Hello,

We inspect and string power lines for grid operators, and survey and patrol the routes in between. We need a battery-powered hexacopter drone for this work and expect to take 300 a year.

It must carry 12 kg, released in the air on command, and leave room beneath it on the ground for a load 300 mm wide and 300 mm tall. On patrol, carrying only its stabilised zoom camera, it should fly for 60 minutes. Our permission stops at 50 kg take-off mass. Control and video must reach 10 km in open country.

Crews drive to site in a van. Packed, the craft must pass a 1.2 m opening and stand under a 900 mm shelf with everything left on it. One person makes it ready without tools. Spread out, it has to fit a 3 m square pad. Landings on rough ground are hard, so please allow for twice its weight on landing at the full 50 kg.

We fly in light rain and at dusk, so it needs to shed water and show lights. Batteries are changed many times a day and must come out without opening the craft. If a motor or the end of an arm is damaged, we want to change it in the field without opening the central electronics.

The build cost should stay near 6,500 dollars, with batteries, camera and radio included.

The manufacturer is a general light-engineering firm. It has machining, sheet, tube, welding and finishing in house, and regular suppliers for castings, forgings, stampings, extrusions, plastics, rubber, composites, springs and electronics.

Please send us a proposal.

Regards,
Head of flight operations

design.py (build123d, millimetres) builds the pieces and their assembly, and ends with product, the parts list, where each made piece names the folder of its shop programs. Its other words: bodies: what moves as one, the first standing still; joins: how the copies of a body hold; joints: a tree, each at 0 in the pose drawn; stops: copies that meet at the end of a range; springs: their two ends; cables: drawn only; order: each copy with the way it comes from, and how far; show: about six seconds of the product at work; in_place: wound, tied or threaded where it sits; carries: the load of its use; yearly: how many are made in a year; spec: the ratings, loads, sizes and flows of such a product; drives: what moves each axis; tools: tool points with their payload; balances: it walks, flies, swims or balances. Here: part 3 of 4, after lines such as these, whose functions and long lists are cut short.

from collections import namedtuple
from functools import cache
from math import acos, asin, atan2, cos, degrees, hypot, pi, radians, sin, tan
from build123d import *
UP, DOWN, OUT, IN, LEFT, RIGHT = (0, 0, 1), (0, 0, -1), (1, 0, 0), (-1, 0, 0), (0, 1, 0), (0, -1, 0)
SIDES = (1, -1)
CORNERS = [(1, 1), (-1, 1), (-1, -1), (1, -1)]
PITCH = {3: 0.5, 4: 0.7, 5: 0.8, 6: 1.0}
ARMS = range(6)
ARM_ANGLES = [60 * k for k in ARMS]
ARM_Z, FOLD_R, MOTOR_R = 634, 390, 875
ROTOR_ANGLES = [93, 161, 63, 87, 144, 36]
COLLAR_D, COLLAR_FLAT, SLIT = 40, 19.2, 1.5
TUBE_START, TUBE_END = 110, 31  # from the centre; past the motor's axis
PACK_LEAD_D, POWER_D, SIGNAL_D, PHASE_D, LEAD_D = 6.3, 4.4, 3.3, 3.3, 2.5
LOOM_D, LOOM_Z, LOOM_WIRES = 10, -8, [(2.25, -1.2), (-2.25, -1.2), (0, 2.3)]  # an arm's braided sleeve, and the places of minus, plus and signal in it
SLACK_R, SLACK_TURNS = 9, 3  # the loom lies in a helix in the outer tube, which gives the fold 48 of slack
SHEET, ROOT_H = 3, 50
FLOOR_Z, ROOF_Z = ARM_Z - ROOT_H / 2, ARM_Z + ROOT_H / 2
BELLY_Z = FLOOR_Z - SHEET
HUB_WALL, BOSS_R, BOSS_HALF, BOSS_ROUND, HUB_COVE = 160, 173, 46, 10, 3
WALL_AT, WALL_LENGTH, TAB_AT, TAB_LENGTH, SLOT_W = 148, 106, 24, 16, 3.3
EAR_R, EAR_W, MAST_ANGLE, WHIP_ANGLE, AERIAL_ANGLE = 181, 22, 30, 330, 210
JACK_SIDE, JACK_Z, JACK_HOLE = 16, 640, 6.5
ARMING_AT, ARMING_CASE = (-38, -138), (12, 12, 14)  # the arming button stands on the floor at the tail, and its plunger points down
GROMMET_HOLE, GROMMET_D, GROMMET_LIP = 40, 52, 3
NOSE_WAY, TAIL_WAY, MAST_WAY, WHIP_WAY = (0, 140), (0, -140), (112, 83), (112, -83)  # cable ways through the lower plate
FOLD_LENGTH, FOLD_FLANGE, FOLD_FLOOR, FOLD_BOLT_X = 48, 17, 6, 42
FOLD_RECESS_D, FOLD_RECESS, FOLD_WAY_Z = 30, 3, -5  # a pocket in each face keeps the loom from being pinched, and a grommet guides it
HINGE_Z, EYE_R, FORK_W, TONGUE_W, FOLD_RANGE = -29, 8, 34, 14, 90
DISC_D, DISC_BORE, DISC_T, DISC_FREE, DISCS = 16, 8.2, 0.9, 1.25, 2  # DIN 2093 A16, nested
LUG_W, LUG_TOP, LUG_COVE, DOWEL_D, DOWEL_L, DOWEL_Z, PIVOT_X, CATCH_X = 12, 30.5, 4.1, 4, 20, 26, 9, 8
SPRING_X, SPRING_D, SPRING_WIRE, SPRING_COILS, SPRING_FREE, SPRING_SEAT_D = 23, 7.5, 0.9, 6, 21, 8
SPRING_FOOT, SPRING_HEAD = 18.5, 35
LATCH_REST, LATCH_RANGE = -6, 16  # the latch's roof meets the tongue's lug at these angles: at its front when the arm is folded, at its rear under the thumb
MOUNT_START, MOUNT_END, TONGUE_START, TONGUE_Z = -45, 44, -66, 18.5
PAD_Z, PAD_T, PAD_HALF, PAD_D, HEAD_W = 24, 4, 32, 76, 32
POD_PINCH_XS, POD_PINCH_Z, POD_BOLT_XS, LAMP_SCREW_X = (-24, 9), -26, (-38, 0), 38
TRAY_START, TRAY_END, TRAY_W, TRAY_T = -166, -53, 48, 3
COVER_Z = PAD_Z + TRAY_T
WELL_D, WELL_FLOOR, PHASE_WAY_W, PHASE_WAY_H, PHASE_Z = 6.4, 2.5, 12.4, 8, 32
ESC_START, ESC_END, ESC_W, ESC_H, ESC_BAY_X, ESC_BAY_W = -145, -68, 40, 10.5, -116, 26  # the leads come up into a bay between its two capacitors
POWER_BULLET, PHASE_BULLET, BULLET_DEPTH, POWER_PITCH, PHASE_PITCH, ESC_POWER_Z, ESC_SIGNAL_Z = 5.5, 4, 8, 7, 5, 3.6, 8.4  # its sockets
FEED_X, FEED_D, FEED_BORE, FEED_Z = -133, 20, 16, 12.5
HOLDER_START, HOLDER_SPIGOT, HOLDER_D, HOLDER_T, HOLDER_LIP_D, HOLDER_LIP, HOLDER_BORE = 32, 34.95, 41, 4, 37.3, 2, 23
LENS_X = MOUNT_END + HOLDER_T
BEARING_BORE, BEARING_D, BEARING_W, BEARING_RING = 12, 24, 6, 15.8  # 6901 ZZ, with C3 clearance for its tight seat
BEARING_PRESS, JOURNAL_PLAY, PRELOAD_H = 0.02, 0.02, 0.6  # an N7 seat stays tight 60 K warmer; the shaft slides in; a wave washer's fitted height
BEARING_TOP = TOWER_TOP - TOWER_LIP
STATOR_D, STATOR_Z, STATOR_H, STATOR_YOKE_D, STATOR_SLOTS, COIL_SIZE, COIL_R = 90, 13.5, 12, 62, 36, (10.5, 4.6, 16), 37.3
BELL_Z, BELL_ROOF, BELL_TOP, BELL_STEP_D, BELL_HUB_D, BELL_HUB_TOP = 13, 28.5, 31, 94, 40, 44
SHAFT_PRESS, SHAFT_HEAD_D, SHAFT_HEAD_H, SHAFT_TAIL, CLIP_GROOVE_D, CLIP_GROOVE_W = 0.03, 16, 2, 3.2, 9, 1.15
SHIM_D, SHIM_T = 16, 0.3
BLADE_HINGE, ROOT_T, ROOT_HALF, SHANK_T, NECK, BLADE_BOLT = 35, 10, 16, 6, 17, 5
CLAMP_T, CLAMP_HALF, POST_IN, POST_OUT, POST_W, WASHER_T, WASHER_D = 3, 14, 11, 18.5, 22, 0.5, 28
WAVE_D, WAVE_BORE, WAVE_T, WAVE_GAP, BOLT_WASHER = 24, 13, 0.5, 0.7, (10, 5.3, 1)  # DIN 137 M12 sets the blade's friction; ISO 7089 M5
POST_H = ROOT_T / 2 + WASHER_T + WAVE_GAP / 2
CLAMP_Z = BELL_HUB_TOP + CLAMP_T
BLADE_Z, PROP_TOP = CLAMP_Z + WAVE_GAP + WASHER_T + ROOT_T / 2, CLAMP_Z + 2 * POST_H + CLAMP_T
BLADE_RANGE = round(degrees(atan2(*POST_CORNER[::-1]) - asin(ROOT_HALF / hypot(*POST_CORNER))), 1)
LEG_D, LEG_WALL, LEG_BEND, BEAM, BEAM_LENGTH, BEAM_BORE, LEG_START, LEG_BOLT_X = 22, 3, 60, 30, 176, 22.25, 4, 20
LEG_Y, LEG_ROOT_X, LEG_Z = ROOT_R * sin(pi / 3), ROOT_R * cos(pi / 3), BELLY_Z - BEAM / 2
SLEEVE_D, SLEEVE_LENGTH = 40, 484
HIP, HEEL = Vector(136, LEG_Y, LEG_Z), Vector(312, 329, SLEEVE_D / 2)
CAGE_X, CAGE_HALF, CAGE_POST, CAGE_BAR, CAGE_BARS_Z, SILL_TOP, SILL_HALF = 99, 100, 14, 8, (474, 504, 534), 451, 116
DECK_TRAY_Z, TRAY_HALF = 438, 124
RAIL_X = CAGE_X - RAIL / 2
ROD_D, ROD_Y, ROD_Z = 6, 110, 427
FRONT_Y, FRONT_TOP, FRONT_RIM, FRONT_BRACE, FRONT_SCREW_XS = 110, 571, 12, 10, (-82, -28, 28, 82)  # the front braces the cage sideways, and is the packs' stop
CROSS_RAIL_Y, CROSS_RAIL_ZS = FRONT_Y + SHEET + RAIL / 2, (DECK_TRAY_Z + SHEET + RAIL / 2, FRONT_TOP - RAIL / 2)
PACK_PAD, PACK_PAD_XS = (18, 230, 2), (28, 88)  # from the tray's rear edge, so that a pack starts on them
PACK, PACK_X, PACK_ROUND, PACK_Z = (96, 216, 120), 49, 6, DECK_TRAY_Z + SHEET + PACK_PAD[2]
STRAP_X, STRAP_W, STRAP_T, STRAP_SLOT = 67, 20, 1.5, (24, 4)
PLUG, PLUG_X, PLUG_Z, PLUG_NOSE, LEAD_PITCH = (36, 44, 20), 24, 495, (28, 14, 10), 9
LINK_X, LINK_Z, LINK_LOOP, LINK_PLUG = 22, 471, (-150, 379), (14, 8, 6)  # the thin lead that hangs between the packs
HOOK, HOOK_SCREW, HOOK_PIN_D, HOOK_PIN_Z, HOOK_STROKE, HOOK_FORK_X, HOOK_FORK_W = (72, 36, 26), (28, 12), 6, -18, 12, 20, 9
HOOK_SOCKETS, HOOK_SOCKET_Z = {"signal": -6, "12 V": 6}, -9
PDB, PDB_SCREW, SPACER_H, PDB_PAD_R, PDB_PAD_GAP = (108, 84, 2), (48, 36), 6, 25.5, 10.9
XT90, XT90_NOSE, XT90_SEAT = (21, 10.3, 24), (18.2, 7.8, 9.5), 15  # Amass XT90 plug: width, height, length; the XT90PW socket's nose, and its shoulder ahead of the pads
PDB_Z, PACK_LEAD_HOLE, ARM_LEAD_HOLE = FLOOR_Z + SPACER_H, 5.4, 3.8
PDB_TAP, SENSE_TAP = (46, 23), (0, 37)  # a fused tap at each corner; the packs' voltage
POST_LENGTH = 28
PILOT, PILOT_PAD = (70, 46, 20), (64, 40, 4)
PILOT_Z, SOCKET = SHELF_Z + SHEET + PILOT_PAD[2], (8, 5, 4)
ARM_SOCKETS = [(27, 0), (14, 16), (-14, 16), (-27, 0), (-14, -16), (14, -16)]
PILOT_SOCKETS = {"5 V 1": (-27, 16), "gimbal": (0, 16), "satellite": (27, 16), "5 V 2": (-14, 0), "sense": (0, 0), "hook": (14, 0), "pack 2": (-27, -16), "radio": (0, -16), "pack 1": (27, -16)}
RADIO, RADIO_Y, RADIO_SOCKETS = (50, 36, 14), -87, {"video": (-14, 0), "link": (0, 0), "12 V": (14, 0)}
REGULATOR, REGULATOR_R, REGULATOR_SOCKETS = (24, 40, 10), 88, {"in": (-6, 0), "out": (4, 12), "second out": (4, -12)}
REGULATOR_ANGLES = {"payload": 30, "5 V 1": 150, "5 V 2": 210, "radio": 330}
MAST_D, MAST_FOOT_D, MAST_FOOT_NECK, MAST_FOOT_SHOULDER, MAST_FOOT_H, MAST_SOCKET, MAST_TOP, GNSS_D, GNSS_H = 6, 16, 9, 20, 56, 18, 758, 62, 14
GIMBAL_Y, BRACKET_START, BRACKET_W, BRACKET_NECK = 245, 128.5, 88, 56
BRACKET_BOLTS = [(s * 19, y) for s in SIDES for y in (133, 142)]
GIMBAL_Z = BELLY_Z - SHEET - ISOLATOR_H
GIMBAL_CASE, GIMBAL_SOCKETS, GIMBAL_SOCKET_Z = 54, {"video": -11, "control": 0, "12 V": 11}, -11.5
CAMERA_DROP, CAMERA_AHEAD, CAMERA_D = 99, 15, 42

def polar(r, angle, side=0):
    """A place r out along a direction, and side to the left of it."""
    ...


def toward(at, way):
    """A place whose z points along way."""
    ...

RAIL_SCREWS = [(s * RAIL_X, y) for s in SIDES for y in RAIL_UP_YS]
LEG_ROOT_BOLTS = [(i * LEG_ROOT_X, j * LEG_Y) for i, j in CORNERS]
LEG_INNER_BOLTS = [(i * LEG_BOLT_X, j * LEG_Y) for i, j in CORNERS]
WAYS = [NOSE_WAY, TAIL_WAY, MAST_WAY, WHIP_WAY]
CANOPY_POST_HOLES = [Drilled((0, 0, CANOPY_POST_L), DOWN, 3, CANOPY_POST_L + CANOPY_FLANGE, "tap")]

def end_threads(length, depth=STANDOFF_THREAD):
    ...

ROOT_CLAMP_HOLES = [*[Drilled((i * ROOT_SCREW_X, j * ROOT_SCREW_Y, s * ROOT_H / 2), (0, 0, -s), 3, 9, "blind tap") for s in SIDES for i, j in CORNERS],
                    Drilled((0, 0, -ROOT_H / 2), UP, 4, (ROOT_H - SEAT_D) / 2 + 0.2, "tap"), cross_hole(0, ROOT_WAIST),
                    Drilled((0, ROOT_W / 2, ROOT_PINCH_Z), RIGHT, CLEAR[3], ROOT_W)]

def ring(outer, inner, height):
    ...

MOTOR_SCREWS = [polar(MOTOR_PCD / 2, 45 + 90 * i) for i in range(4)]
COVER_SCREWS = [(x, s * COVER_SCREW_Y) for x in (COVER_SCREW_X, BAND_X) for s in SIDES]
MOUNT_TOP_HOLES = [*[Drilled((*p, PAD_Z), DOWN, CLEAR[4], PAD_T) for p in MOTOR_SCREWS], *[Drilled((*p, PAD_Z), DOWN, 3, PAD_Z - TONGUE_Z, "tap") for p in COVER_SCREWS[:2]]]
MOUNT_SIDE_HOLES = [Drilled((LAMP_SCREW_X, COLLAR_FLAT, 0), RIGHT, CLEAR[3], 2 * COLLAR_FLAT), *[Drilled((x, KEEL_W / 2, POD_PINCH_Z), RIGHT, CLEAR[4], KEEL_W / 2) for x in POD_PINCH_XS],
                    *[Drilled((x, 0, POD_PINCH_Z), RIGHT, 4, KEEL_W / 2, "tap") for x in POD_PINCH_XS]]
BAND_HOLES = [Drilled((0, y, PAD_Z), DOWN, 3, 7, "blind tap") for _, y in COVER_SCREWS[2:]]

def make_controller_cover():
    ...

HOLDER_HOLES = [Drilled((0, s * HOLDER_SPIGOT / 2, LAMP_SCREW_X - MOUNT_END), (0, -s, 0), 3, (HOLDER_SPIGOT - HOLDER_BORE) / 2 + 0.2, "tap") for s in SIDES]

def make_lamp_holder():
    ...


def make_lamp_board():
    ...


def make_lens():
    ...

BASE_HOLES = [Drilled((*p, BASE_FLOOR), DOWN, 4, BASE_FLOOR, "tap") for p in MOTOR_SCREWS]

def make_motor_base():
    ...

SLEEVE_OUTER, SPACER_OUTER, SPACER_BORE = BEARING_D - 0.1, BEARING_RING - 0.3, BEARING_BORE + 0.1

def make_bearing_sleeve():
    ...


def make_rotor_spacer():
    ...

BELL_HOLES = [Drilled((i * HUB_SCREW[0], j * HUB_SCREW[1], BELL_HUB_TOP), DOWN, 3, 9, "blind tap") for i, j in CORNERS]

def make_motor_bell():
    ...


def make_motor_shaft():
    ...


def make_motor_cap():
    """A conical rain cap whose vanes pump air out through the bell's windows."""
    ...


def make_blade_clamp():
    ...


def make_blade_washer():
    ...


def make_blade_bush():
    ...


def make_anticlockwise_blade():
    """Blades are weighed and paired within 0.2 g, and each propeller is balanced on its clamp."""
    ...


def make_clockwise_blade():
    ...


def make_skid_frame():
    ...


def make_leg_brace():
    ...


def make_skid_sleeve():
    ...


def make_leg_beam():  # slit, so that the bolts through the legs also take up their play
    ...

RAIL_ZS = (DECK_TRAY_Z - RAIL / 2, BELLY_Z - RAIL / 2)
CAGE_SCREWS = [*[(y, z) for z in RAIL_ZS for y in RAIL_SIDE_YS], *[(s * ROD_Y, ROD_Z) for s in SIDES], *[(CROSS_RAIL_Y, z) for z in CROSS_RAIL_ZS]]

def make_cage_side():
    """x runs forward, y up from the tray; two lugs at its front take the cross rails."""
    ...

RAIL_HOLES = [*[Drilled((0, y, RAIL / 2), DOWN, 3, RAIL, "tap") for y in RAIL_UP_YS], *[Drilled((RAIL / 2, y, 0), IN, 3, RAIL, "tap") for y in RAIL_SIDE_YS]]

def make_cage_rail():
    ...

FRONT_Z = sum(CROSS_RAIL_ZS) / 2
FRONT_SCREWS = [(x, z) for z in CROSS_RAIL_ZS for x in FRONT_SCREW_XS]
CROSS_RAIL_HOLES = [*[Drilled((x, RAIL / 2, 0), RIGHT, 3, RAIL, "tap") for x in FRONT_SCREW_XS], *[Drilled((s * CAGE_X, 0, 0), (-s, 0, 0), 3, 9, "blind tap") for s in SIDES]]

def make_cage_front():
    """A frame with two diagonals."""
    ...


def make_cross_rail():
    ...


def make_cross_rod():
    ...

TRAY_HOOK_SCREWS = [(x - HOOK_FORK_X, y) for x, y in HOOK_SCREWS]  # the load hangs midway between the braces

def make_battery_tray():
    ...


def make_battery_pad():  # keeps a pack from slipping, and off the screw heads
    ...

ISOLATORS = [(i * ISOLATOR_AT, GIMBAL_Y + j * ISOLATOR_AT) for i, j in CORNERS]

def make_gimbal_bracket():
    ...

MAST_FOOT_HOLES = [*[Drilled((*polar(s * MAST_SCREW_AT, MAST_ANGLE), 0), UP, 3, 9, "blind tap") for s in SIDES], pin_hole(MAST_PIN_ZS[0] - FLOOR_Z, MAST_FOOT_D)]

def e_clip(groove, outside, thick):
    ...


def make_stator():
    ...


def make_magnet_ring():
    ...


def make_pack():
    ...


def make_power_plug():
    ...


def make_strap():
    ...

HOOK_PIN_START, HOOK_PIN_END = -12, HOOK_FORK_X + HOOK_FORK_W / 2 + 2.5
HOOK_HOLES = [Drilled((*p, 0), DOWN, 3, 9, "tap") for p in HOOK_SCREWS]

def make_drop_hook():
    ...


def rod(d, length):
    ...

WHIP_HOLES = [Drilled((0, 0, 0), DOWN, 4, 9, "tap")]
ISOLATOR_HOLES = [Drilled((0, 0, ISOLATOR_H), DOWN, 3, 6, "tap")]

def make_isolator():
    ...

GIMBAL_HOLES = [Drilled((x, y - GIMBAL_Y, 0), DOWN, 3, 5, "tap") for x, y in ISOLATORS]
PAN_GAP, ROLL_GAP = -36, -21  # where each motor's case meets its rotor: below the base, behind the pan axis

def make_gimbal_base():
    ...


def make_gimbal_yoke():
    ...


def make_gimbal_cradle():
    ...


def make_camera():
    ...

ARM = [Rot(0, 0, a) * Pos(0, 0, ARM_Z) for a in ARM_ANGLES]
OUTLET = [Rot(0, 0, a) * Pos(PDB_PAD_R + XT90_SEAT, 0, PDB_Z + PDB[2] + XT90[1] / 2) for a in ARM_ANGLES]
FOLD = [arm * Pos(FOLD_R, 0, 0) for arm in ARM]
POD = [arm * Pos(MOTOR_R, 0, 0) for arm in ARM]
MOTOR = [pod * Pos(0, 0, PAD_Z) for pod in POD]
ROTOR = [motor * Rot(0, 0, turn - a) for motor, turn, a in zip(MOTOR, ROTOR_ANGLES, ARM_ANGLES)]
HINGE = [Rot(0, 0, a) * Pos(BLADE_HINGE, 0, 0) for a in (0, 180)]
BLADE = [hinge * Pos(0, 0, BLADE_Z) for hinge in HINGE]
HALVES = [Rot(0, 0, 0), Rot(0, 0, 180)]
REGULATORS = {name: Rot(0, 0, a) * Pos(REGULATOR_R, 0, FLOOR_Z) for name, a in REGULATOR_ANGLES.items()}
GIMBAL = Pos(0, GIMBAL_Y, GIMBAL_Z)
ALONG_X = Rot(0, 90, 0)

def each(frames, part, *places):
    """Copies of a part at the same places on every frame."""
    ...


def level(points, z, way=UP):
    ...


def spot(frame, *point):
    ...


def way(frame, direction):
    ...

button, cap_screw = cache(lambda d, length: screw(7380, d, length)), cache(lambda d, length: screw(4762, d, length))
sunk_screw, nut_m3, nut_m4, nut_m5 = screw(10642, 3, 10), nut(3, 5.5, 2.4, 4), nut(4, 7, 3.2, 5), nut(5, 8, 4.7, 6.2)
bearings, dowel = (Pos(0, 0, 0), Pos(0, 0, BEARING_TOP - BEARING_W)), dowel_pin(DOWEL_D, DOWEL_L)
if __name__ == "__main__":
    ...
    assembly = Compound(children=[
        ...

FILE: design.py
        *each(POD, make_controller_cover(), Pos(0, 0, COVER_Z)),  # Controller cover
        *each(POD, cap_screw(3, 10), *level(COVER_SCREWS, COVER_Z + WELL_FLOOR)),  # Cover screw
        *each(POD, make_lamp_holder(), Pos(MOUNT_END, 0, 0) * ALONG_X),  # Lamp holder
        *each(POD, button(3, 8), *[toward((LAMP_SCREW_X, s * COLLAR_FLAT, 0), (0, s, 0)) for s in SIDES]),  # Lamp screw
        *each(POD, make_lamp_board(), Pos(LENS_X + HOLDER_LIP, 0, 0) * ALONG_X),  # Lamp board
        *each(POD, make_lens(), Pos(LENS_X, 0, 0) * ALONG_X),  # Lens

        *each(MOTOR, make_motor_base()),  # Motor base
        *each(MOTOR, cap_screw(4, 10), *level(MOTOR_SCREWS, -PAD_T, DOWN)),  # Motor screw
        *each(MOTOR, make_stator(), Pos(0, 0, STATOR_Z)),  # Stator
        *each(MOTOR, ring(BEARING_D, BEARING_RING + 0.4, BEARING_W), *bearings),  # Bearing outer ring
        *each(MOTOR, ring(BEARING_RING, BEARING_BORE, BEARING_W), *bearings),  # Bearing inner ring
        *each(MOTOR, make_bearing_sleeve(), Pos(0, 0, BEARING_W)),  # Bearing sleeve
        *each(ROTOR, ring(SPACER_OUTER, SPACER_BORE, PRELOAD_H), Pos(0, 0, BEARING_TOP)),  # Preload washer
        *each(ROTOR, make_rotor_spacer(), Pos(0, 0, BEARING_TOP + PRELOAD_H)),  # Rotor spacer
        *each(ROTOR, make_motor_shaft()),  # Motor shaft

        *each(MOTOR, ring(SHIM_D, SPACER_BORE, SHIM_T), Pos(0, 0, -SHIM_T)),  # Shaft shim
        *each(MOTOR, e_clip(CLIP_GROOVE_D, 18.5, 1.1), Pos(0, 0, -SHIM_T - 1.1)),  # Shaft clip
        *each(ROTOR, make_motor_bell()),  # Motor bell
        *each(ROTOR, make_magnet_ring(), Pos(0, 0, BELL_Z)),  # Magnet ring
        *each(ROTOR, make_motor_cap()),  # Motor cap
        *each(ROTOR, make_blade_clamp(), Pos(0, 0, BELL_HUB_TOP), Pos(0, 0, PROP_TOP) * Rot(180, 0, 0)),  # Blade clamp
        *each(ROTOR, cap_screw(3, 25), *level([h.at[:2] for h in BELL_HOLES], PROP_TOP)),  # Propeller screw
        *each(ROTOR, ring(WAVE_D, WAVE_BORE, WAVE_T), *[h * Pos(0, 0, CLAMP_Z) for h in HINGE]),  # Wave washer
        *each(ROTOR, make_blade_washer(), *[b * Pos(0, 0, z) for b in BLADE for z in (-ROOT_T / 2 - WASHER_T, ROOT_T / 2)]),  # Blade washer
        *each(ROTOR, make_blade_bush(), *[h * Pos(0, 0, CLAMP_Z + POST_H) for h in HINGE]),  # Blade bush
        *each(ROTOR, ring(*BOLT_WASHER), *[h * Pos(0, 0, z) for h in HINGE for z in (BELL_HUB_TOP - BOLT_WASHER[2], PROP_TOP)]),  # Bolt washer
        *each(ROTOR, button(BLADE_BOLT, 30), *[h * toward((0, 0, BELL_HUB_TOP - BOLT_WASHER[2]), DOWN) for h in HINGE]),  # Blade bolt
        *each(ROTOR, nut_m5, *[h * Pos(0, 0, PROP_TOP + BOLT_WASHER[2]) for h in HINGE]),  # Blade nut
        *each(ROTOR[0::2], make_clockwise_blade(), *BLADE),  # Clockwise blade
        *each(ROTOR[1::2], make_anticlockwise_blade(), *BLADE),  # Anticlockwise blade

        *each(HALVES, make_leg_beam(), Pos(0, LEG_Y, LEG_Z)),  # Leg beam
        *each(HALVES, make_skid_frame()),  # Skid frame
        *each(HALVES, make_leg_brace()),  # Leg brace
        *each(HALVES, make_skid_sleeve(), toward((HEEL.X, -SLEEVE_LENGTH / 2, HEEL.Z), LEFT)),  # Skid sleeve
        *each(level(LEG_ROOT_BOLTS + LEG_INNER_BOLTS, BELLY_Z - BEAM, DOWN), ring(9, 4.3, 0.8)),  # Leg washer
        *each(level(LEG_ROOT_BOLTS + LEG_INNER_BOLTS, BELLY_Z - BEAM - 0.8, DOWN), button(4, 40)),  # Leg bolt
        *each(level(LEG_INNER_BOLTS, FLOOR_Z), nut_m4),  # Leg nut
        *each([Plane.YZ.offset(x).location for x in (CAGE_X, -CAGE_X - SHEET)], make_cage_side(), Pos(0, DECK_TRAY_Z, 0)),  # Cage side
        *each(HALVES, make_cage_rail(), *[Pos(RAIL_X, 0, z) for z in RAIL_ZS]),  # Cage rail
        *each(HALVES, make_cross_rod(), toward((-CAGE_X, ROD_Y, ROD_Z), OUT)),  # Cross rod
        Plane((0, FRONT_Y + SHEET, FRONT_Z), OUT, RIGHT).location * make_cage_front(),  # Cage front-1
        *each([Pos(0, CROSS_RAIL_Y, z) for z in CROSS_RAIL_ZS], make_cross_rail()),  # Cross rail
        *each([toward((x, FRONT_Y, z), RIGHT) for x, z in FRONT_SCREWS], sunk_screw),  # Front screw
        *each([toward((s * (CAGE_X + SHEET), y, z), (s, 0, 0)) for s in SIDES for y, z in CAGE_SCREWS], button(3, 10)),  # Cage screw
        *each(level(RAIL_SCREWS, FLOOR_Z), button(3, 12)),  # Hanger screw
        Pos(0, 0, DECK_TRAY_Z) * make_battery_tray(),  # Battery tray-1
        *each(level(RAIL_SCREWS + TRAY_HOOK_SCREWS, DECK_TRAY_Z + SHEET), sunk_screw),  # Tray screw
        *each([Pos(s * x, PACK_PAD[1] / 2 - TRAY_HALF, DECK_TRAY_Z + SHEET) for s in SIDES for x in PACK_PAD_XS], make_battery_pad()),  # Battery pad
        Pos(-HOOK_FORK_X, 0, DECK_TRAY_Z) * make_drop_hook(),  # Drop hook-1
        toward((HOOK_PIN_START - HOOK_FORK_X, 0, DECK_TRAY_Z + HOOK_PIN_Z), OUT) * rod(HOOK_PIN_D, HOOK_PIN_END - HOOK_PIN_START),  # Hook pin-1
        *each([Pos(s * PACK_X, 0, PACK_Z) for s in SIDES], make_pack()),  # Battery pack
        *each([Pos(s * STRAP_X, 0, PACK_Z) for s in SIDES], make_strap()),  # Strap
        *each([Pos(s * PLUG_X, -PACK[1] / 2, PLUG_Z) for s in SIDES], make_power_plug()),  # Power plug
        Pos(0, *LINK_LOOP) * Box(*LINK_PLUG),  # Link plug-1

        Pos(0, 0, BELLY_Z - SHEET) * make_gimbal_bracket(),  # Gimbal bracket-1
        *each(level(BRACKET_BOLTS, BELLY_Z - SHEET, DOWN), button(3, 12)),  # Bracket bolt
        *each(level(BRACKET_BOLTS, FLOOR_Z), nut_m3),  # Bracket nut
        *each(level(ISOLATORS, GIMBAL_Z), make_isolator()),  # Isolator
        *each(level(ISOLATORS, BELLY_Z), button(3, 8)),  # Isolator screw
        GIMBAL * make_gimbal_base(),  # Gimbal base-1
        GIMBAL * make_gimbal_yoke(),  # Gimbal yoke-1
        GIMBAL * Pos(0, 0, -CAMERA_DROP) * make_gimbal_cradle(),  # Gimbal cradle-1
        GIMBAL * Pos(0, CAMERA_AHEAD, -CAMERA_DROP) * make_camera(),  # Camera-1
    ])


# ---------------------------------------------------------------- Product

def on(k, name, count=1):
    """The copies of a piece on arm k."""
    return [f"{name}-{k * count + i + 1}" for i in range(count)]


def every(name, count):
    return on(0, name, count)


def put(copies, side=UP, travel=20, frame=Pos()):
    return {"put": copies, "from": way(frame, side), "travel": travel}


def threads(holes):
    return [{"male": False, "d": h.d, "pitch": PITCH[h.d], "from": list(h.at), "to": list(Vector(h.at) + Vector(h.along) * h.depth)} for h in holes if "tap" in h.kind]


def made(name, material, finish, holes=(), **more):
    return {name: {"folder": name.lower().replace(" ", "_"), "material": material, "finish": finish, **({"threads": threads(holes)} if holes else {}), **more}}


def unit(name, bought, grams, finish, material, holes=(), **more):
    return {name: {"bought": bought, "grams": grams, "finish": finish, "material": material, **({"threads": threads(holes)} if holes else {}), **more}}


def blades(k):
    return on(k // 2, "Anticlockwise blade" if k % 2 else "Clockwise blade", 2)


def arm_bodies(k):
    outer = {"Fold tongue": 1, "Fold bush": 2, "Latch pivot": 1, "Latch spring": 1, "Outer tube": 1, "Pod mount": 1, "Pod pinch screw": 2, "Pod bolt": 2, "Pod nut": 2, "Controller band": 1,
             "Controller tray": 1, "Wire sleeve": 1, "Speed controller": 1, "Controller cover": 1, "Cover screw": 4, "Lamp holder": 1, "Lamp screw": 2, "Lamp board": 1, "Lens": 1,
             "Motor base": 1, "Motor screw": 4, "Stator": 1, "Bearing outer ring": 2, "Bearing sleeve": 1}
    rotor = {"Motor bell": 1, "Bearing inner ring": 2, "Preload washer": 1, "Rotor spacer": 1, "Motor shaft": 1, "Shaft shim": 1, "Shaft clip": 1, "Magnet ring": 1, "Motor cap": 1, "Blade clamp": 2,
             "Propeller screw": 4, "Wave washer": 2, "Blade washer": 4, "Blade bush": 2, "Bolt washer": 4, "Blade bolt": 2, "Blade nut": 2}
    second = [on(k, name, 2)[1] for name in ("Fold bolt", "Fold nut", "Fold grommet")]
    return {f"arm {k + 1}": [c for name, n in outer.items() for c in on(k, name, n)] + second, f"latch {k + 1}": on(k, "Latch"),
            f"rotor {k + 1}": [c for name, n in rotor.items() for c in on(k, name, n)], **{f"blade {k + 1}{end}": [blade] for end, blade in zip("ab", blades(k))}}


def arm_joins(k):
    # The fold's sockets take toughened two-part epoxy (DP490 class) on bare, abraded and primed faces; their cross bolts clock and retain the tubes, and are only snug, 0.3 N m
    pairs = [("Root clamp", "Inner tube", "clamp"), ("Fold fork", "Inner tube", "glue"), ("Fold tongue", "Outer tube", "glue"), ("Pod mount", "Outer tube", "clamp"),
             ("Root fairing", "Inner tube", "glue"), ("Cable clamp", "Inner tube", "press"), ("Controller band", "Outer tube", "glue"), ("Motor cap", "Motor bell", "glue"),
             ("Latch pivot", "Fold tongue", "press"), ("Catch pin", "Fold fork", "press"), ("Speed controller", "Controller tray", "glue"),
             ("Lamp board", "Lamp holder", "glue"), ("Lens", "Lamp holder", "glue"), ("Stator", "Motor base", "glue"), ("Magnet ring", "Motor bell", "glue"), ("Motor shaft", "Motor bell", "press")]
    twins = [("Fold bush", "Fold tongue"), ("Bearing outer ring", "Motor base")]
    return [*[[*on(k, a), *on(k, b), how] for a, b, how in pairs], *[[copy, *on(k, b), "press"] for a, b in twins for copy in on(k, a, 2)],
            *[[copy, *on(k, "Motor shaft"), "glue"] for copy in on(k, "Bearing inner ring", 2)],  # retaining compound, which cures under the wave washer's preload
            *[[copy, *on(k, half), "snap"] for copy, half in zip(on(k, "Fold grommet", 2), ("Fold fork", "Fold tongue"))]]


SQUARE = [(arm - rotor) % 180 - 90 for arm, rotor in zip(ARM_ANGLES, ROTOR_ANGLES)]  # the turn that lays the blades across their arm, for folding
PARKED = {f"rotor {k + 1}": SQUARE[k] if k % 2 else -SQUARE[k] for k in ARMS}
STOWED = {f"blade {k + 1}{end}": s * 85 * round(sin(radians(ROTOR_ANGLES[k] + SQUARE[k] - ARM_ANGLES[k]))) for k in ARMS for end, s in zip("ab", SIDES)}


def arm_joints(k):
    n, across = k + 1, way(ARM[k], LEFT)
    return [{"name": f"fold {n}", "type": "hinge", "on": "frame", "moves": f"arm {n}", "at": spot(FOLD[k], 0, 0, HINGE_Z), "axis": across, "range": [0, FOLD_RANGE],
             "holds_by": [*on(k, "Latch"), *on(k, "Catch pin")], "after": {f"latch {n}": LATCH_RANGE, f"rotor {n}": PARKED[f"rotor {n}"]}},
            {"name": f"latch {n}", "type": "hinge", "on": f"arm {n}", "moves": f"latch {n}", "at": spot(FOLD[k], PIVOT_X, 0, DOWEL_Z), "axis": across, "range": [0, LATCH_RANGE]},
            {"name": f"rotor {n}", "type": "hinge", "on": f"arm {n}", "moves": f"rotor {n}", "at": spot(MOTOR[k], 0, 0, BEARING_TOP / 2), "axis": UP if k % 2 else DOWN},
            *[{"name": f"blade {n}{end}", "type": "hinge", "on": f"rotor {n}", "moves": f"blade {n}{end}", "at": spot(ROTOR[k] * place, 0, 0, 0), "axis": UP,
               "range": [-BLADE_RANGE, BLADE_RANGE], "holds_by": [washer, blade]} for end, place, blade, washer in zip("ab", BLADE, blades(k), on(k, "Blade washer", 4)[::2])]]


def arm_stops(k):
    n = k + 1
    return [*[{"joint": f"fold {n}", "at": at, "between": [*on(k, "Fold tongue"), *on(k, "Fold fork")]} for at in (0, FOLD_RANGE)],
            {"joint": f"latch {n}", "at": 0, "between": [*on(k, "Latch"), *on(k, "Catch pin")]}, {"joint": f"latch {n}", "at": LATCH_RANGE, "between": [*on(k, "Latch"), *on(k, "Fold tongue")]},
            *[{"joint": f"blade {n}{end}", "at": s * BLADE_RANGE, "between": [blade, on(k, "Blade clamp", 2)[0]]} for end, blade in zip("ab", blades(k)) for s in SIDES]]


def arm_order(k):
    """Motor, fold and propeller are built on the bench, and then the whole arm."""
    n = k + 1
    step = lambda name, side, travel, count=1: put(on(k, name, count), side, travel, ARM[k])
    pair = lambda name, travel: [put([copy], side, travel, ARM[k]) for copy, side in zip(on(k, name, 2), (LEFT, RIGHT))]
    lower, upper = zip(on(k, "Bearing outer ring", 2), on(k, "Bearing inner ring", 2))
    washers, clamps, seats, grommets = on(k, "Blade washer", 4), on(k, "Blade clamp", 2), on(k, "Bolt washer", 4), on(k, "Fold grommet", 2)
    return [
        # With its magnets and cap bonded on, each bell is balanced to G6.3 with epoxy putty inside its roof
        {"group": f"bell {n}", "steps": [{"put": on(k, "Motor bell")}, step("Motor shaft", UP, 50), step("Magnet ring", DOWN, 32), step("Motor cap", UP, 18), step("Rotor spacer", DOWN, 34), step("Preload washer", DOWN, 32)]},
        {"group": f"motor {n}", "steps": [{"put": on(k, "Motor base")}, put(list(upper), DOWN, 28), step("Bearing sleeve", DOWN, 22), put(list(lower), DOWN, 8), step("Stator", UP, 25),
                                          put([f"@bell {n}"], UP, 35), step("Shaft shim", DOWN, 6), step("Shaft clip", IN, 20)]},
        {"group": f"fork {n}", "steps": [{"put": on(k, "Fold fork")}, put(grommets[:1], OUT, 10, ARM[k]), step("Catch pin", LEFT, 30)]},
        {"group": f"fold {n}", "steps": [{"put": on(k, "Fold tongue")}, put(grommets[1:], IN, 10, ARM[k]), *pair("Fold bush", 20), *[put([disc], LEFT, 15, ARM[k]) for disc in on(k, "Disc spring", DISCS)],
                                         put([f"@fork {n}"], IN, 20, ARM[k]), step("Fold pin", LEFT, 40), step("Pin clip", DOWN, 14), step("Latch spring", UP, 15),
                                         {"put": on(k, "Latch"), "from": UP, "travel": 20, "turn": {"at": spot(FOLD[k], PIVOT_X, 0, DOWEL_Z), "axis": way(ARM[k], LEFT), "angle": LATCH_RANGE - 2}}, step("Latch pivot", LEFT, 30)]},
        {"group": f"propeller {n}", "steps": [{"put": clamps[:1]}, step("Blade bush", UP, 8, 2), step("Wave washer", UP, 16, 2), put(washers[0::2], UP, 16), put(blades(k), UP, 16), put(washers[1::2], UP, 6),
                                              put(clamps[1:], UP, 14), put(seats[0::2], DOWN, 5), step("Blade bolt", DOWN, 32, 2), put(seats[1::2], UP, 14), step("Blade nut", UP, 14, 2)]},
        # The clamps are tightened, and the fold's epoxy cures, on a jig that holds the motor's seat level with the root clamp within 0.3 degrees; the loom is drawn in from the root, its bullet plugs first
        {"group": f"arm {n}", "steps": [
            {"put": on(k, "Outer tube")}, step("Controller band", OUT, 195), step("Pod mount", OUT, 100), put([f"@motor {n}"], UP, 10), step("Motor screw", DOWN, 14, 4),
            step("Pod bolt", LEFT, 48, 2), step("Pod nut", RIGHT, 10, 2), step("Pod pinch screw", LEFT, 20, 2), step("Controller tray", UP, 15), step("Wire sleeve", UP, 16),
            step("Speed controller", UP, 10), step("Controller cover", UP, 40), step("Cover screw", UP, 26, 4), step("Lamp holder", OUT, 15), *pair("Lamp screw", 10),
            step("Lamp board", OUT, 5), step("Lens", OUT, 8), put([f"@fold {n}"], IN, 45, ARM[k]), step("Inner tube", IN, 45), step("Fold bolt", LEFT, 48, 2), step("Fold nut", RIGHT, 10, 2),
            step("Root fairing", IN, 125), step("Root clamp", IN, 40), step("Root bolt", LEFT, 53), step("Root nut", RIGHT, 12), step("Root pinch screw", LEFT, 58), step("Root pinch nut", RIGHT, 12), step("Cable clamp", IN, 6)]}]


def cable(d, finish, *points):
    """points: (body, frame, place, direction)."""
    return {"d": d, "finish": finish, "through": [[body, spot(frame, *at), way(frame, Vector(to).normalized())] for body, frame, at, to in points]}


def hub_cable(d, finish, *points):
    return cable(d, finish, *[("frame", Pos(), at, to) for at, to in points])


def out_of(at, facing=UP):
    """A lead's plug, from the floor of its socket to the mouth."""
    return [(Vector(at) - Vector(facing) * SOCKET[2], facing), (at, facing)]


def into(at, facing=UP):
    return [(point, -Vector(to)) for point, to in reversed(out_of(at, facing))]


def out_of_pilot(socket, angle):
    """A lead rises from its socket in the flight controller and turns outward."""
    (x, y), (dx, dy), top = socket, polar(14, angle), PILOT_Z + PILOT[2]
    return [*out_of((x, y, top)), ((x + dx, y + dy, top + 14), (dx, dy, 0))]


def down_through(place, aside=(0, 0)):
    """A lead's way through a grommet in the lower plate."""
    return [((place[0] + aside[0], place[1] + aside[1], z), DOWN) for z in (FLOOR_Z + GROMMET_LIP, BELLY_Z - SHEET)]


def arm_cables(k):
    arm, hub, pod = f"arm {k + 1}", ARM[k], POD[k]
    start, end, past = FOLD_R + FOLD_LENGTH, MOTOR_R + FEED_X - 32, FOLD_FLOOR + GROMMET_LIP

    def loom(y=0, z=0):
        """Under the cross bolts, through the fold's two grommets, and along the helix of slack."""
        points = [("frame", hub, (x, y, z + middle), OUT) for x, middle in ((TUBE_START, LOOM_Z), (FOLD_R - FOLD_BOLT_X, LOOM_Z), (FOLD_R - past, FOLD_WAY_Z))]
        points += [(arm, hub, (FOLD_R + past, y, z + FOLD_WAY_Z), OUT), (arm, hub, (start, y, z - SLACK_R), OUT)]
        for i in range(1, 4 * SLACK_TURNS):
            (u, v), (du, dv) = polar(SLACK_R, 90 * i - 90), polar(2 * pi * SLACK_R * SLACK_TURNS, 90 * i)
            points.append((arm, hub, (start + (end - start) * i / (4 * SLACK_TURNS), y + u, z + v), (end - start, du, dv)))
        return [*points, (arm, hub, (end, y, z - SLACK_R), OUT)]

    in_pod = lambda *points: [(arm, pod, at, to) for at, to in points]
    power = [cable(POWER_D, colour, ("frame", OUTLET[k], (XT90[2], s * PDB_PAD_GAP / 2, 0), OUT), *loom(y, z),
                   *in_pod(((FEED_X - 3.5, y, FEED_Z + 2), (1, 0, 3)), ((FEED_X + 2, y, COVER_Z - 1), (1, 0, 1.1)), *[((ESC_BAY_X + x, s * POWER_PITCH / 2, COVER_Z + ESC_POWER_Z), OUT) for x in (0, BULLET_DEPTH)]))
             for s, colour, (y, z) in zip(SIDES, (BLACK, RED), LOOM_WIRES)]
    signal = cable(SIGNAL_D, BLACK, *[("frame", Pos(), *p) for p in out_of_pilot(ARM_SOCKETS[k], ARM_ANGLES[k])], ("frame", hub, (68, 0, 26), (1, 0, -1.4)), *loom(*LOOM_WIRES[2]),
                   *in_pod(((FEED_X - 6, 0, FEED_Z + 1), (1, 0, 4)), *into((ESC_BAY_X, 0, COVER_Z + ESC_SIGNAL_Z), IN)))
    lamp = cable(LEAD_D, BLACK, *in_pod(*out_of((FEED_X, -ESC_BAY_W / 2, COVER_Z + ESC_H / 2), LEFT), ((FEED_X, -5.2, 24), DOWN), ((FEED_X, -5.2, FEED_Z), DOWN), ((FEED_X + 10, -5, 3), OUT), ((10, 0, 6), OUT),
                                        ((LENS_X + HOLDER_LIP, 0, 0), OUT)))
    phases = [cable(PHASE_D, BLACK, *in_pod(*[((x, i * pitch, PHASE_Z), OUT) for x, pitch in ((ESC_END - BULLET_DEPTH, PHASE_PITCH), (ESC_END, PHASE_PITCH), (TRAY_END - 3, 3.6), (-COIL_R - 4, 3.6))])) for i in (-1, 0, 1)]
    return [cable(LOOM_D, "black fabric", *loom()), *power, signal, lamp, *phases]


def pack_cables(s):
    """Each pack's two 8 AWG leads loop behind the cage, pass under the leg beam and rise through the grommet; its data lead goes from the same plug to the flight controller."""
    rear, over = -PACK[1] / 2 - PLUG[1], LEG_Z - BEAM / 2 - 7
    leads = []
    for colour, side in zip((RED, BLACK), SIDES):
        x, pad, loop = s * PLUG_X + side * LEAD_PITCH / 2, (s + side / 2) * LEAD_PITCH, 66 if side > 0 else 48
        leads.append(hub_cable(PACK_LEAD_D, colour, ((x, PLUG_NOSE[2] - PACK[1] / 2, PLUG_Z), RIGHT), ((x, rear, PLUG_Z), RIGHT), ((x, rear - loop, (PLUG_Z + over) / 2), UP), ((x, rear + 10, over), LEFT), ((pad, -26, over), LEFT),
                               ((pad, 0, over + 26), UP), ((pad, 0, PDB_Z), UP)))
    data = hub_cable(LEAD_D, BLACK, *out_of_pilot(PILOT_SOCKETS["pack 1" if s > 0 else "pack 2"], 270), ((s * 22, -72, PILOT_Z + 18), (0, -1, -0.7)), ((s * 10, -120, ARM_Z + 2), (0, -1, -0.6)),
                     *down_through(TAIL_WAY, (s * 2, 0)), ((s * 10, rear - 24, PLUG_Z + 36), DOWN), ((s * PLUG_X, rear, PLUG_Z + 6), LEFT))
    return [*leads, data]


def pack_link(s):
    """By the plug that links them, the two packs' boards compare their voltages before they close in parallel."""
    rear, (y, z) = -PACK[1] / 2, LINK_LOOP
    return hub_cable(LEAD_D, RED, ((s * LINK_X, rear, LINK_Z), RIGHT), ((s * LINK_X, y, LINK_Z - 36), DOWN), ((s * LINK_X, y, z + 15), DOWN), ((s * LINK_PLUG[0] / 2, y, z), (-s, 0, 0)))


def avionics_cables():
    top, low, high = PDB_Z + PDB[2], FLOOR_Z + 5, ARM_Z + 6
    mast, aerial, whip = (Rot(0, 0, a) for a in (MAST_ANGLE, AERIAL_ANGLE, WHIP_ANGLE))
    lead = lambda *points: hub_cable(LEAD_D, BLACK, *points)
    seen = lambda frame, at, to: (spot(frame, *at), way(frame, to))
    regulator = lambda name, socket: spot(REGULATORS[name], *REGULATOR_SOCKETS[socket], REGULATOR[2])
    radio = {name: into((x, RADIO_Y + y, FLOOR_Z + RADIO[2])) for name, (x, y) in RADIO_SOCKETS.items()}
    gimbal = {name: [((x / 2, NOSE_WAY[1] + 30, GIMBAL_Z + GIMBAL_SOCKET_Z), LEFT), *into((x, GIMBAL_Y - GIMBAL_CASE / 2, GIMBAL_Z + GIMBAL_SOCKET_Z), RIGHT)] for name, x in GIMBAL_SOCKETS.items()}
    hook = {name: [((x / 3, TRAY_HALF + 6, DECK_TRAY_Z), DOWN), ((x / 3, TRAY_HALF - 16, DECK_TRAY_Z - 22), RIGHT), *into((x - HOOK_FORK_X, HOOK[1] / 2, DECK_TRAY_Z + HOOK_SOCKET_Z), LEFT)] for name, x in HOOK_SOCKETS.items()}

    def nose(x, z, angle):
        """Past the front standoff and down through its place in the nose grommet."""
        return [((x, NOSE_WAY[1] - 20, z), LEFT), *down_through(NOSE_WAY, polar(3.2, angle))]

    feeds = [lead(((i * PDB_TAP[0], j * PDB_TAP[1], top), UP), ((i * 58, j * 32, top + 16), (i * 4, j * 3, 0)), *into(regulator(name, "in"))) for name, (i, j) in zip(REGULATORS, CORNERS)]
    supplies = [lead(*out_of_pilot(PILOT_SOCKETS[name], REGULATOR_ANGLES[name]), ((*regulator(name, "out")[:2], PILOT_Z), DOWN), *into(regulator(name, "out"))) for name in ("5 V 1", "5 V 2")]
    return [
        *feeds, *supplies,
        lead(*out_of_pilot(PILOT_SOCKETS["sense"], 115), ((-6, 58, PILOT_Z + 6), DOWN), ((-4, 58, high), DOWN), ((-2, 47, top + 12), RIGHT), ((*SENSE_TAP, top), DOWN)),
        lead(*out_of_pilot(PILOT_SOCKETS["radio"], 270), ((0, RADIO_Y, PILOT_Z), DOWN), *radio["link"]),
        lead(((-12, -PILOT[1] / 2, PILOT_Z + 8), RIGHT), ((-14, -62, PILOT_Z), (-0.1, -1, -0.3)), ((-28, -112, high + 2), (-0.3, -1, -0.4)), ((*ARMING_AT, FLOOR_Z + ARMING_CASE[2]), DOWN)),
        lead(*out_of(regulator("radio", "second out")), ((46, -68, high + 4), (-2, -1, 0)), *radio["12 V"]),
        lead(*out_of(regulator("payload", "out")), ((44, 82, high + 3), (-1, 1, 0)), *nose(9, ARM_Z, 18), *gimbal["12 V"]),
        lead(*out_of(regulator("payload", "second out")), ((50, 66, high + 8), (-1, 1, 0)), *nose(9, ARM_Z - 4, 306), *hook["12 V"]),
        lead(*out_of_pilot(PILOT_SOCKETS["gimbal"], 90), ((0, 70, PILOT_Z + 20), (0, 1, -0.7)), *nose(-9, high, 90), *gimbal["control"]),
        lead(*out_of_pilot(PILOT_SOCKETS["hook"], 115), ((4, 70, PILOT_Z + 16), (0, 1, -0.7)), *nose(-9, ARM_Z - 4, 234), *hook["signal"]),
        hub_cable(SIGNAL_D, BLACK, *out_of((RADIO_SOCKETS["video"][0], RADIO_Y, FLOOR_Z + RADIO[2])), ((-10, RADIO_Y + 16, high - 3), LEFT), ((6, 40, high - 3), LEFT), *nose(-9, ARM_Z + 1, 162), *gimbal["video"]),
        lead(*out_of_pilot(PILOT_SOCKETS["satellite"], MAST_ANGLE), seen(mast, (84, 8, PILOT_Z + 12), (1, 0, -1)), seen(mast, (120, 16, ARM_Z), (1, 0, -0.6)), *down_through(MAST_WAY),
             seen(mast, (HUB_WALL, 18, BELLY_Z - 20), OUT), seen(mast, (EAR_R + 18, 14, FLOOR_Z + 10), UP), seen(mast, (EAR_R + 17, 6, ARM_Z + 22), (-0.2, -0.2, 1)),
             seen(mast, (EAR_R + (MAST_D + LEAD_D) / 2 + 0.2, 0, MAST_TOP - 50), UP), seen(mast, (EAR_R + 20, 0, MAST_TOP - 3), UP)),
        lead(seen(aerial, (WALL_AT + SHEET - 8, JACK_SIDE, JACK_Z), IN), ((-78, -76, low + 12), (1, 0, -0.6)), ((-50, -82, low), OUT), ((-RADIO[0] / 2, RADIO_Y, low), OUT)),
        lead(((RADIO[0] / 2, RADIO_Y, low), OUT), ((50, -82, low), OUT), ((78, -76, low + 4), (1, 0, 0.3)), ((WHIP_WAY[0] - 12, WHIP_WAY[1] + 2, low + 10), OUT), *down_through(WHIP_WAY),
             seen(whip, (EAR_R - 8, -8, BELLY_Z - 14), OUT))]


AL, AL_HARD, LAMINATE, NYLON = "aluminium 6061-T6", "aluminium 7075-T6", "phenolic laminate", "PA6-GF30"
ANODISED, CARBON, MOULDED, RED, BLACK = "#26272b anodised aluminium", "#232428 plastic", "#2a2b2f plastic", "#d23a2e rubber", "black rubber"
GIMBAL_UNIT, HOOK_UNIT, MOTOR_KIT = "three-axis brushless motor gimbal with 4K zoom camera, 12 V 6 W", "servo drop hook, 12 V, 25 kg", "frameless outrunner motor 9012, 36 slots 42 poles, 100 rpm/V, 0.11 ohm, 48 V 70 A peak"
DOWEL_UNIT, GROMMET_UNIT = "hardened dowel pin ISO 8734 4 m6 x 20", "grommet 11 x 14"
STANDARD = {
    "ISO10642 M3x10": ["Lower plate screw", "Tray screw", "Front screw"], "ISO7380 M3x8": ["Canopy screw", "Lamp screw", "Isolator screw"], "ISO7380 M3x10": ["Upper plate screw", "Shelf screw", "Cage screw"],
    "ISO7380 M3x12": ["Hanger screw", "Bracket bolt"], "ISO7380 M3x20": ["Board screw", "Rib screw"], "ISO7380 M4x10": ["Antenna screw"], "ISO7380 M4x40": ["Leg bolt"], "ISO7380 M5x30": ["Blade bolt"],
    "ISO4762 M3x10": ["Cover screw"], "ISO4762 M3x25": ["Propeller screw"], "ISO4762 M3x45": ["Fold bolt", "Pod bolt"], "ISO4762 M3x50": ["Root bolt"], "ISO4762 M3x55": ["Root pinch screw"],
    "ISO4762 M4x10": ["Motor screw"], "ISO4762 M4x14": ["Pod pinch screw"], "ISO7089 M4": ["Leg washer"], "ISO7089 M5": ["Bolt washer"], "DIN137 M12": ["Wave washer"], "ISO2338 2x10": ["Mast pin"],
    "ISO10511 M3": ["Root nut", "Root pinch nut", "Fold nut", "Pod nut", "Bracket nut", "Rib nut"], "ISO10511 M4": ["Leg nut"], "ISO7040 M5": ["Blade nut"],
    "ISO4035 M6x0.75": ["Jack nut", "Arming nut"],
    "DIN6799 6": ["Pin clip"], "DIN6799 9": ["Shaft clip"],
    "BEARING 6901": ["Bearing outer ring", "Bearing inner ring"]}
CAMERA_AT = spot(GIMBAL, 0, CAMERA_AHEAD, -CAMERA_DROP)
HOOK_AT = [0, 0, DECK_TRAY_Z + HOOK_PIN_Z]
THRUST, PAYLOAD = 137, 12  # newtons of one rotor at full throttle; kilograms
MODULES = ["Air radio-1", *every("Regulator 5 V", 2), *every("Regulator 12 V", 2)]
ROTORS, FOLDS, LATCHES = ([f"{name} {k + 1}" for k in ARMS] for name in ("rotor", "fold", "latch"))

product = {
    "name": "Long-endurance industrial hexacopter",
    "yearly": 300,
    "pieces": {
        **made("Lower plate", AL_HARD, ANODISED), **made("Upper plate", AL_HARD, ANODISED), **made("Side wall", LAMINATE, CARBON), **made("Shelf", LAMINATE, CARBON),
        **made("Cage side", AL_HARD, ANODISED), **made("Cage front", AL_HARD, ANODISED), **made("Battery tray", AL_HARD, ANODISED), **made("Gimbal bracket", AL_HARD, ANODISED),
        **made("Standoff", AL, "#a8202a anodised aluminium", end_threads(ROOT_H)), **made("Shelf post", AL, "#a8202a anodised aluminium", end_threads(POST_LENGTH)), **made("Board spacer", AL, "#a8202a anodised aluminium"),
        **made("Distribution board", "FR4", "green"), **made("Lamp board", "FR4", "white"), **made("Damping pad", "foam", "dark grey foam"), **made("Gasket", "foam", "black foam"),
        **made("Battery pad", "rubber CR", "black rubber"), **made("Cable clamp", "rubber EPDM", "black rubber"), **made("Lead grommet", "rubber EPDM", "black rubber"),

        **made("Canopy", "ABS", "#30343d plastic"), **made("Mast foot", AL, "white paint", MAST_FOOT_HOLES), **made("Canopy post", AL, ANODISED, CANOPY_POST_HOLES), **made("Mast", AL_HARD, "white paint"),
        **made("Mast rib", AL, ANODISED), **made("Cross rail", AL, ANODISED, CROSS_RAIL_HOLES),
        **made("Root clamp", AL, ANODISED, ROOT_CLAMP_HOLES), **made("Root fairing", NYLON, "#3b3d44 plastic"),
        **made("Inner tube", AL_HARD, "#3b3d44 anodised aluminium"), **made("Outer tube", AL_HARD, "#3b3d44 anodised aluminium"),
        **made("Fold fork", AL_HARD, ANODISED), **made("Fold tongue", AL_HARD, ANODISED), **made("Latch", AL_HARD, ANODISED),
        **made("Fold bush", "phosphor bronze", "bronze"), **made("Fold pin", "stainless steel 420", "stainless steel"), **made("Latch spring", "stainless steel 304", "stainless steel"),
        **made("Pod mount", AL, ANODISED, MOUNT_TOP_HOLES + MOUNT_SIDE_HOLES), **made("Controller band", AL, ANODISED, BAND_HOLES), **made("Controller tray", "aluminium 6063-T6", ANODISED),
        **made("Controller cover", NYLON, MOULDED), **made("Wire sleeve", "rubber EPDM", "black rubber"), **made("Lamp holder", AL, ANODISED, HOLDER_HOLES), **made("Lens", "PC", "clear"),
        **made("Motor base", AL, ANODISED, BASE_HOLES), **made("Motor bell", AL, ANODISED, BELL_HOLES), **made("Motor shaft", "stainless steel 303", "stainless steel"),
        **made("Bearing sleeve", AL, "aluminium"), **made("Rotor spacer", "stainless steel 303", "stainless steel"), **made("Motor cap", NYLON, "#383b43 plastic"),
        **made("Blade clamp", AL_HARD, ANODISED), **made("Blade washer", "stainless steel 304", "stainless steel"), **made("Blade bush", "stainless steel 303", "stainless steel"),
        **made("Clockwise blade", NYLON, "#4b5364 plastic"), **made("Anticlockwise blade", NYLON, "#4b5364 plastic"),
        **made("Leg beam", AL, ANODISED), **made("Skid frame", AL, "#202125 paint"), **made("Leg brace", AL, "#202125 paint"),
        **made("Skid sleeve", "foam", "#e2e7ec foam"), **made("Cage rail", AL, ANODISED, RAIL_HOLES), **made("Cross rod", AL, ANODISED, end_threads(2 * CAGE_X)),
        **{name: {"bought": standard, "finish": "stainless steel"} for standard, names in STANDARD.items() for name in names},
        **unit("Latch pivot", DOWEL_UNIT, 2, "stainless steel", "stainless steel 420"), **unit("Catch pin", DOWEL_UNIT, 2, "stainless steel", "stainless steel 420"),
        **unit("Shaft shim", "shim ring 12 x 16 x 0.3", 0.2, "stainless steel", "stainless steel 304"),
        **unit("Disc spring", "disc spring DIN 2093 A16, 16 x 8.2 x 0.9, free height 1.25", 1, "stainless steel", "stainless spring steel 301"),
        **unit("Preload washer", "wave spring washer 12.1 x 15.5, free height 1.2, 30 N at 0.6", 0.1, "stainless steel", "stainless spring steel 301"),
        **unit("Arm socket", "XT90PW board socket, 45 A, 90 A peak", 8, "yellow plastic", "PA6"), **unit("Arm plug", "XT90 plug, 45 A, 90 A peak", 8, "yellow plastic", "PA6"),
        **unit("Link plug", "signal plug and socket, mated", 1, "black plastic", "PA6"),
        **unit("Stator", MOTOR_KIT, 270, "copper", "electrical steel M270-35A"), **unit("Magnet ring", MOTOR_KIT, 90, "steel", "mild steel S235"),
        **unit("Speed controller", "potted speed controller 12S 80 A with bullet sockets and 12 V lamp output, set to 70 A and 3840 rpm at most", 55, "black plastic", "PC"),
        **unit("Flight controller", "flight controller 5 V 3 W with two supply inputs, arming input, CAN, gyroscopes, accelerometers and magnetometer", 75, "#c8ccd0 paint", AL),
        **unit("Air radio", "control, telemetry and video radio 12 V 6 W with Ethernet input, 10 km", 60, "dark grey paint", AL),
        **unit("Regulator 5 V", "step-down regulator 60 V to 5 V 5 A", 22, "blue paint", AL), **unit("Regulator 12 V", "step-down regulator 60 V to 12 V 5 A", 22, "blue paint", AL),
        **unit("Satellite antenna", "GNSS receiver with compass 5 V", 36, "white plastic", "ABS"), **unit("Whip antennas", "twin 2.4 GHz whip antenna", 14, "black plastic", "ABS", WHIP_HOLES),
        **unit("Radio antenna", "elbow antenna with SMA bulkhead jack", 24, "#33353a plastic", "ABS", threads=[{"male": True, "d": 6, "pitch": 0.75, "from": [0, 0, 0], "to": [-8, 0, 0]}]),
        **unit("Arming button", "sealed momentary push button with M6 x 0.75 bush", 4, "black plastic", "PA6", threads=[{"male": True, "d": 6, "pitch": 0.75, "from": [0, 0, 0], "to": [0, 0, -8]}]),
        **unit("Grommet", GROMMET_UNIT, 0.7, "black rubber", "rubber EPDM"), **unit("Fold grommet", GROMMET_UNIT, 0.7, "black rubber", "rubber EPDM"),
        **unit("Battery pack", "lithium polymer pack 12S 44.4 V 30 Ah with fuse, thermistor and a protection board that reports current, charge and cell voltages by CAN", 5900, "#2f8fe6 plastic", "PVC"),
        **unit("Power plug", "keyed anti-spark plug 180 A, 360 A peak, with four signal pins", 50, "black plastic", "PA6"), **unit("Strap", "webbing strap 20 with cam buckle", 30, "black fabric", "fabric"),
        **unit("Isolator", "rubber isolator M3 11 x 15", 3, "dark grey rubber", "rubber NR", threads=[*threads(ISOLATOR_HOLES), {"male": True, "d": 3, "pitch": 0.5, "from": [0, 0, 0], "to": [0, 0, -4]}]),
        **unit("Gimbal base", GIMBAL_UNIT, 85, ANODISED, AL, GIMBAL_HOLES), **unit("Gimbal yoke", GIMBAL_UNIT, 60, ANODISED, AL),
        **unit("Gimbal cradle", GIMBAL_UNIT, 50, ANODISED, AL), **unit("Camera", GIMBAL_UNIT, 80, "#45464b paint", AL),
        **unit("Drop hook", HOOK_UNIT, 130, ANODISED, AL, HOOK_HOLES), **unit("Hook pin", HOOK_UNIT, 9, "stainless steel", "stainless steel 304")},
    "bodies": {"frame": ["Lower plate-1"], **{name: copies for k in ARMS for name, copies in arm_bodies(k).items()},
               "yoke": ["Gimbal yoke-1"], "cradle": ["Gimbal cradle-1"], "camera": ["Camera-1"], "hook pin": ["Hook pin-1"]},
    "joins": [*[join for k in ARMS for join in arm_joins(k)],
              ["Canopy post-1", "Side wall-2", "glue"], ["Canopy post-2", "Side wall-5", "glue"], ["Lead grommet-1", "Lower plate-1", "glue"], ["Gasket-1", "Upper plate-1", "glue"],
              *[[pad, "Battery tray-1", "glue"] for pad in every("Battery pad", 4)], ["Mast-1", "Mast foot-1", "glue"], ["Satellite antenna-1", "Mast-1", "glue"],
              *[[pin, "Mast-1", "press"] for pin in every("Mast pin", 2)], *[[copy, "Lower plate-1", "snap"] for copy in every("Grommet", len(WAYS))], *[[socket, "Distribution board-1", "solder"] for socket in every("Arm socket", 6)],
              *[[f"Leg brace-{i}", f"Skid frame-{i}", "weld"] for i in (1, 2)],  # TIG, on tube in T4; the welded skid is then aged to T6 as one, before its coat and sleeve
              *[[f"Skid sleeve-{i}", f"Skid frame-{i}", "glue"] for i in (1, 2)],
              # Double-sided tape, which peels off for a change
              ["Damping pad-1", "Shelf-1", "glue"], ["Flight controller-1", "Damping pad-1", "glue"], *[[module, "Lower plate-1", "glue"] for module in MODULES],
              # Each strap is drawn tight round pack and tray by its cam buckle
              *[[f"Strap-{i}", f"Battery pack-{i}", "tie"] for i in (1, 2)],
              # Plugs hold by their sprung contacts and come out by hand
              *[[f"Power plug-{i}", f"Battery pack-{i}", "press"] for i in (1, 2)], *[[*on(k, "Arm plug"), *on(k, "Arm socket"), "press"] for k in ARMS]],
    "joints": [*[joint for k in ARMS for joint in arm_joints(k)],
               {"name": "pan", "type": "hinge", "on": "frame", "moves": "yoke", "at": spot(GIMBAL, 0, 0, PAN_GAP), "axis": UP, "range": [-300, 300]},
               {"name": "roll", "type": "hinge", "on": "yoke", "moves": "cradle", "at": spot(GIMBAL, 0, ROLL_GAP, -CAMERA_DROP), "axis": LEFT, "range": [-50, 90]},
               {"name": "tilt", "type": "hinge", "on": "cradle", "moves": "camera", "at": CAMERA_AT, "axis": OUT, "range": [-100, 70]},
               {"name": "hook", "type": "slide", "on": "frame", "moves": "hook pin", "at": HOOK_AT, "axis": IN, "range": [0, HOOK_STROKE]}],
    "stops": [*[stop for k in ARMS for stop in arm_stops(k)], *[{"joint": "hook", "at": at, "between": ["Hook pin-1", "Drop hook-1"]} for at in (0, HOOK_STROKE)]],
    "springs": [{"copy": f"Latch spring-{k + 1}", "from": [f"arm {k + 1}", spot(FOLD[k], SPRING_X, 0, SPRING_FOOT)], "to": [f"latch {k + 1}", spot(FOLD[k], SPRING_X, 0, SPRING_HEAD)]} for k in ARMS],
    "drives": [*[{"joint": f"rotor {k + 1}", "by": [*on(k, "Stator"), *on(k, "Magnet ring")], "rated": 2.8, "peak": 5, "speed": 3840 * 6} for k in ARMS],
               {"joint": "pan", "by": ["Gimbal base-1", "Gimbal yoke-1"], "rated": 0.06, "peak": 0.1, "speed": 180},
               {"joint": "roll", "by": ["Gimbal yoke-1", "Gimbal cradle-1"], "rated": 0.05, "peak": 0.08, "speed": 120},
               {"joint": "tilt", "by": ["Gimbal cradle-1", "Camera-1"], "rated": 0.04, "peak": 0.06, "speed": 120},
               {"joint": "hook", "by": ["Drop hook-1", "Hook pin-1"], "rated": 60, "peak": 100, "speed": 40}],
    "tools": [{"on": "Drop hook-1", "at": HOOK_AT, "payload_kg": PAYLOAD}],
    "balances": True,
    "carries": [{"on": ["Drop hook-1"], "newtons": round(9.81 * PAYLOAD)}],
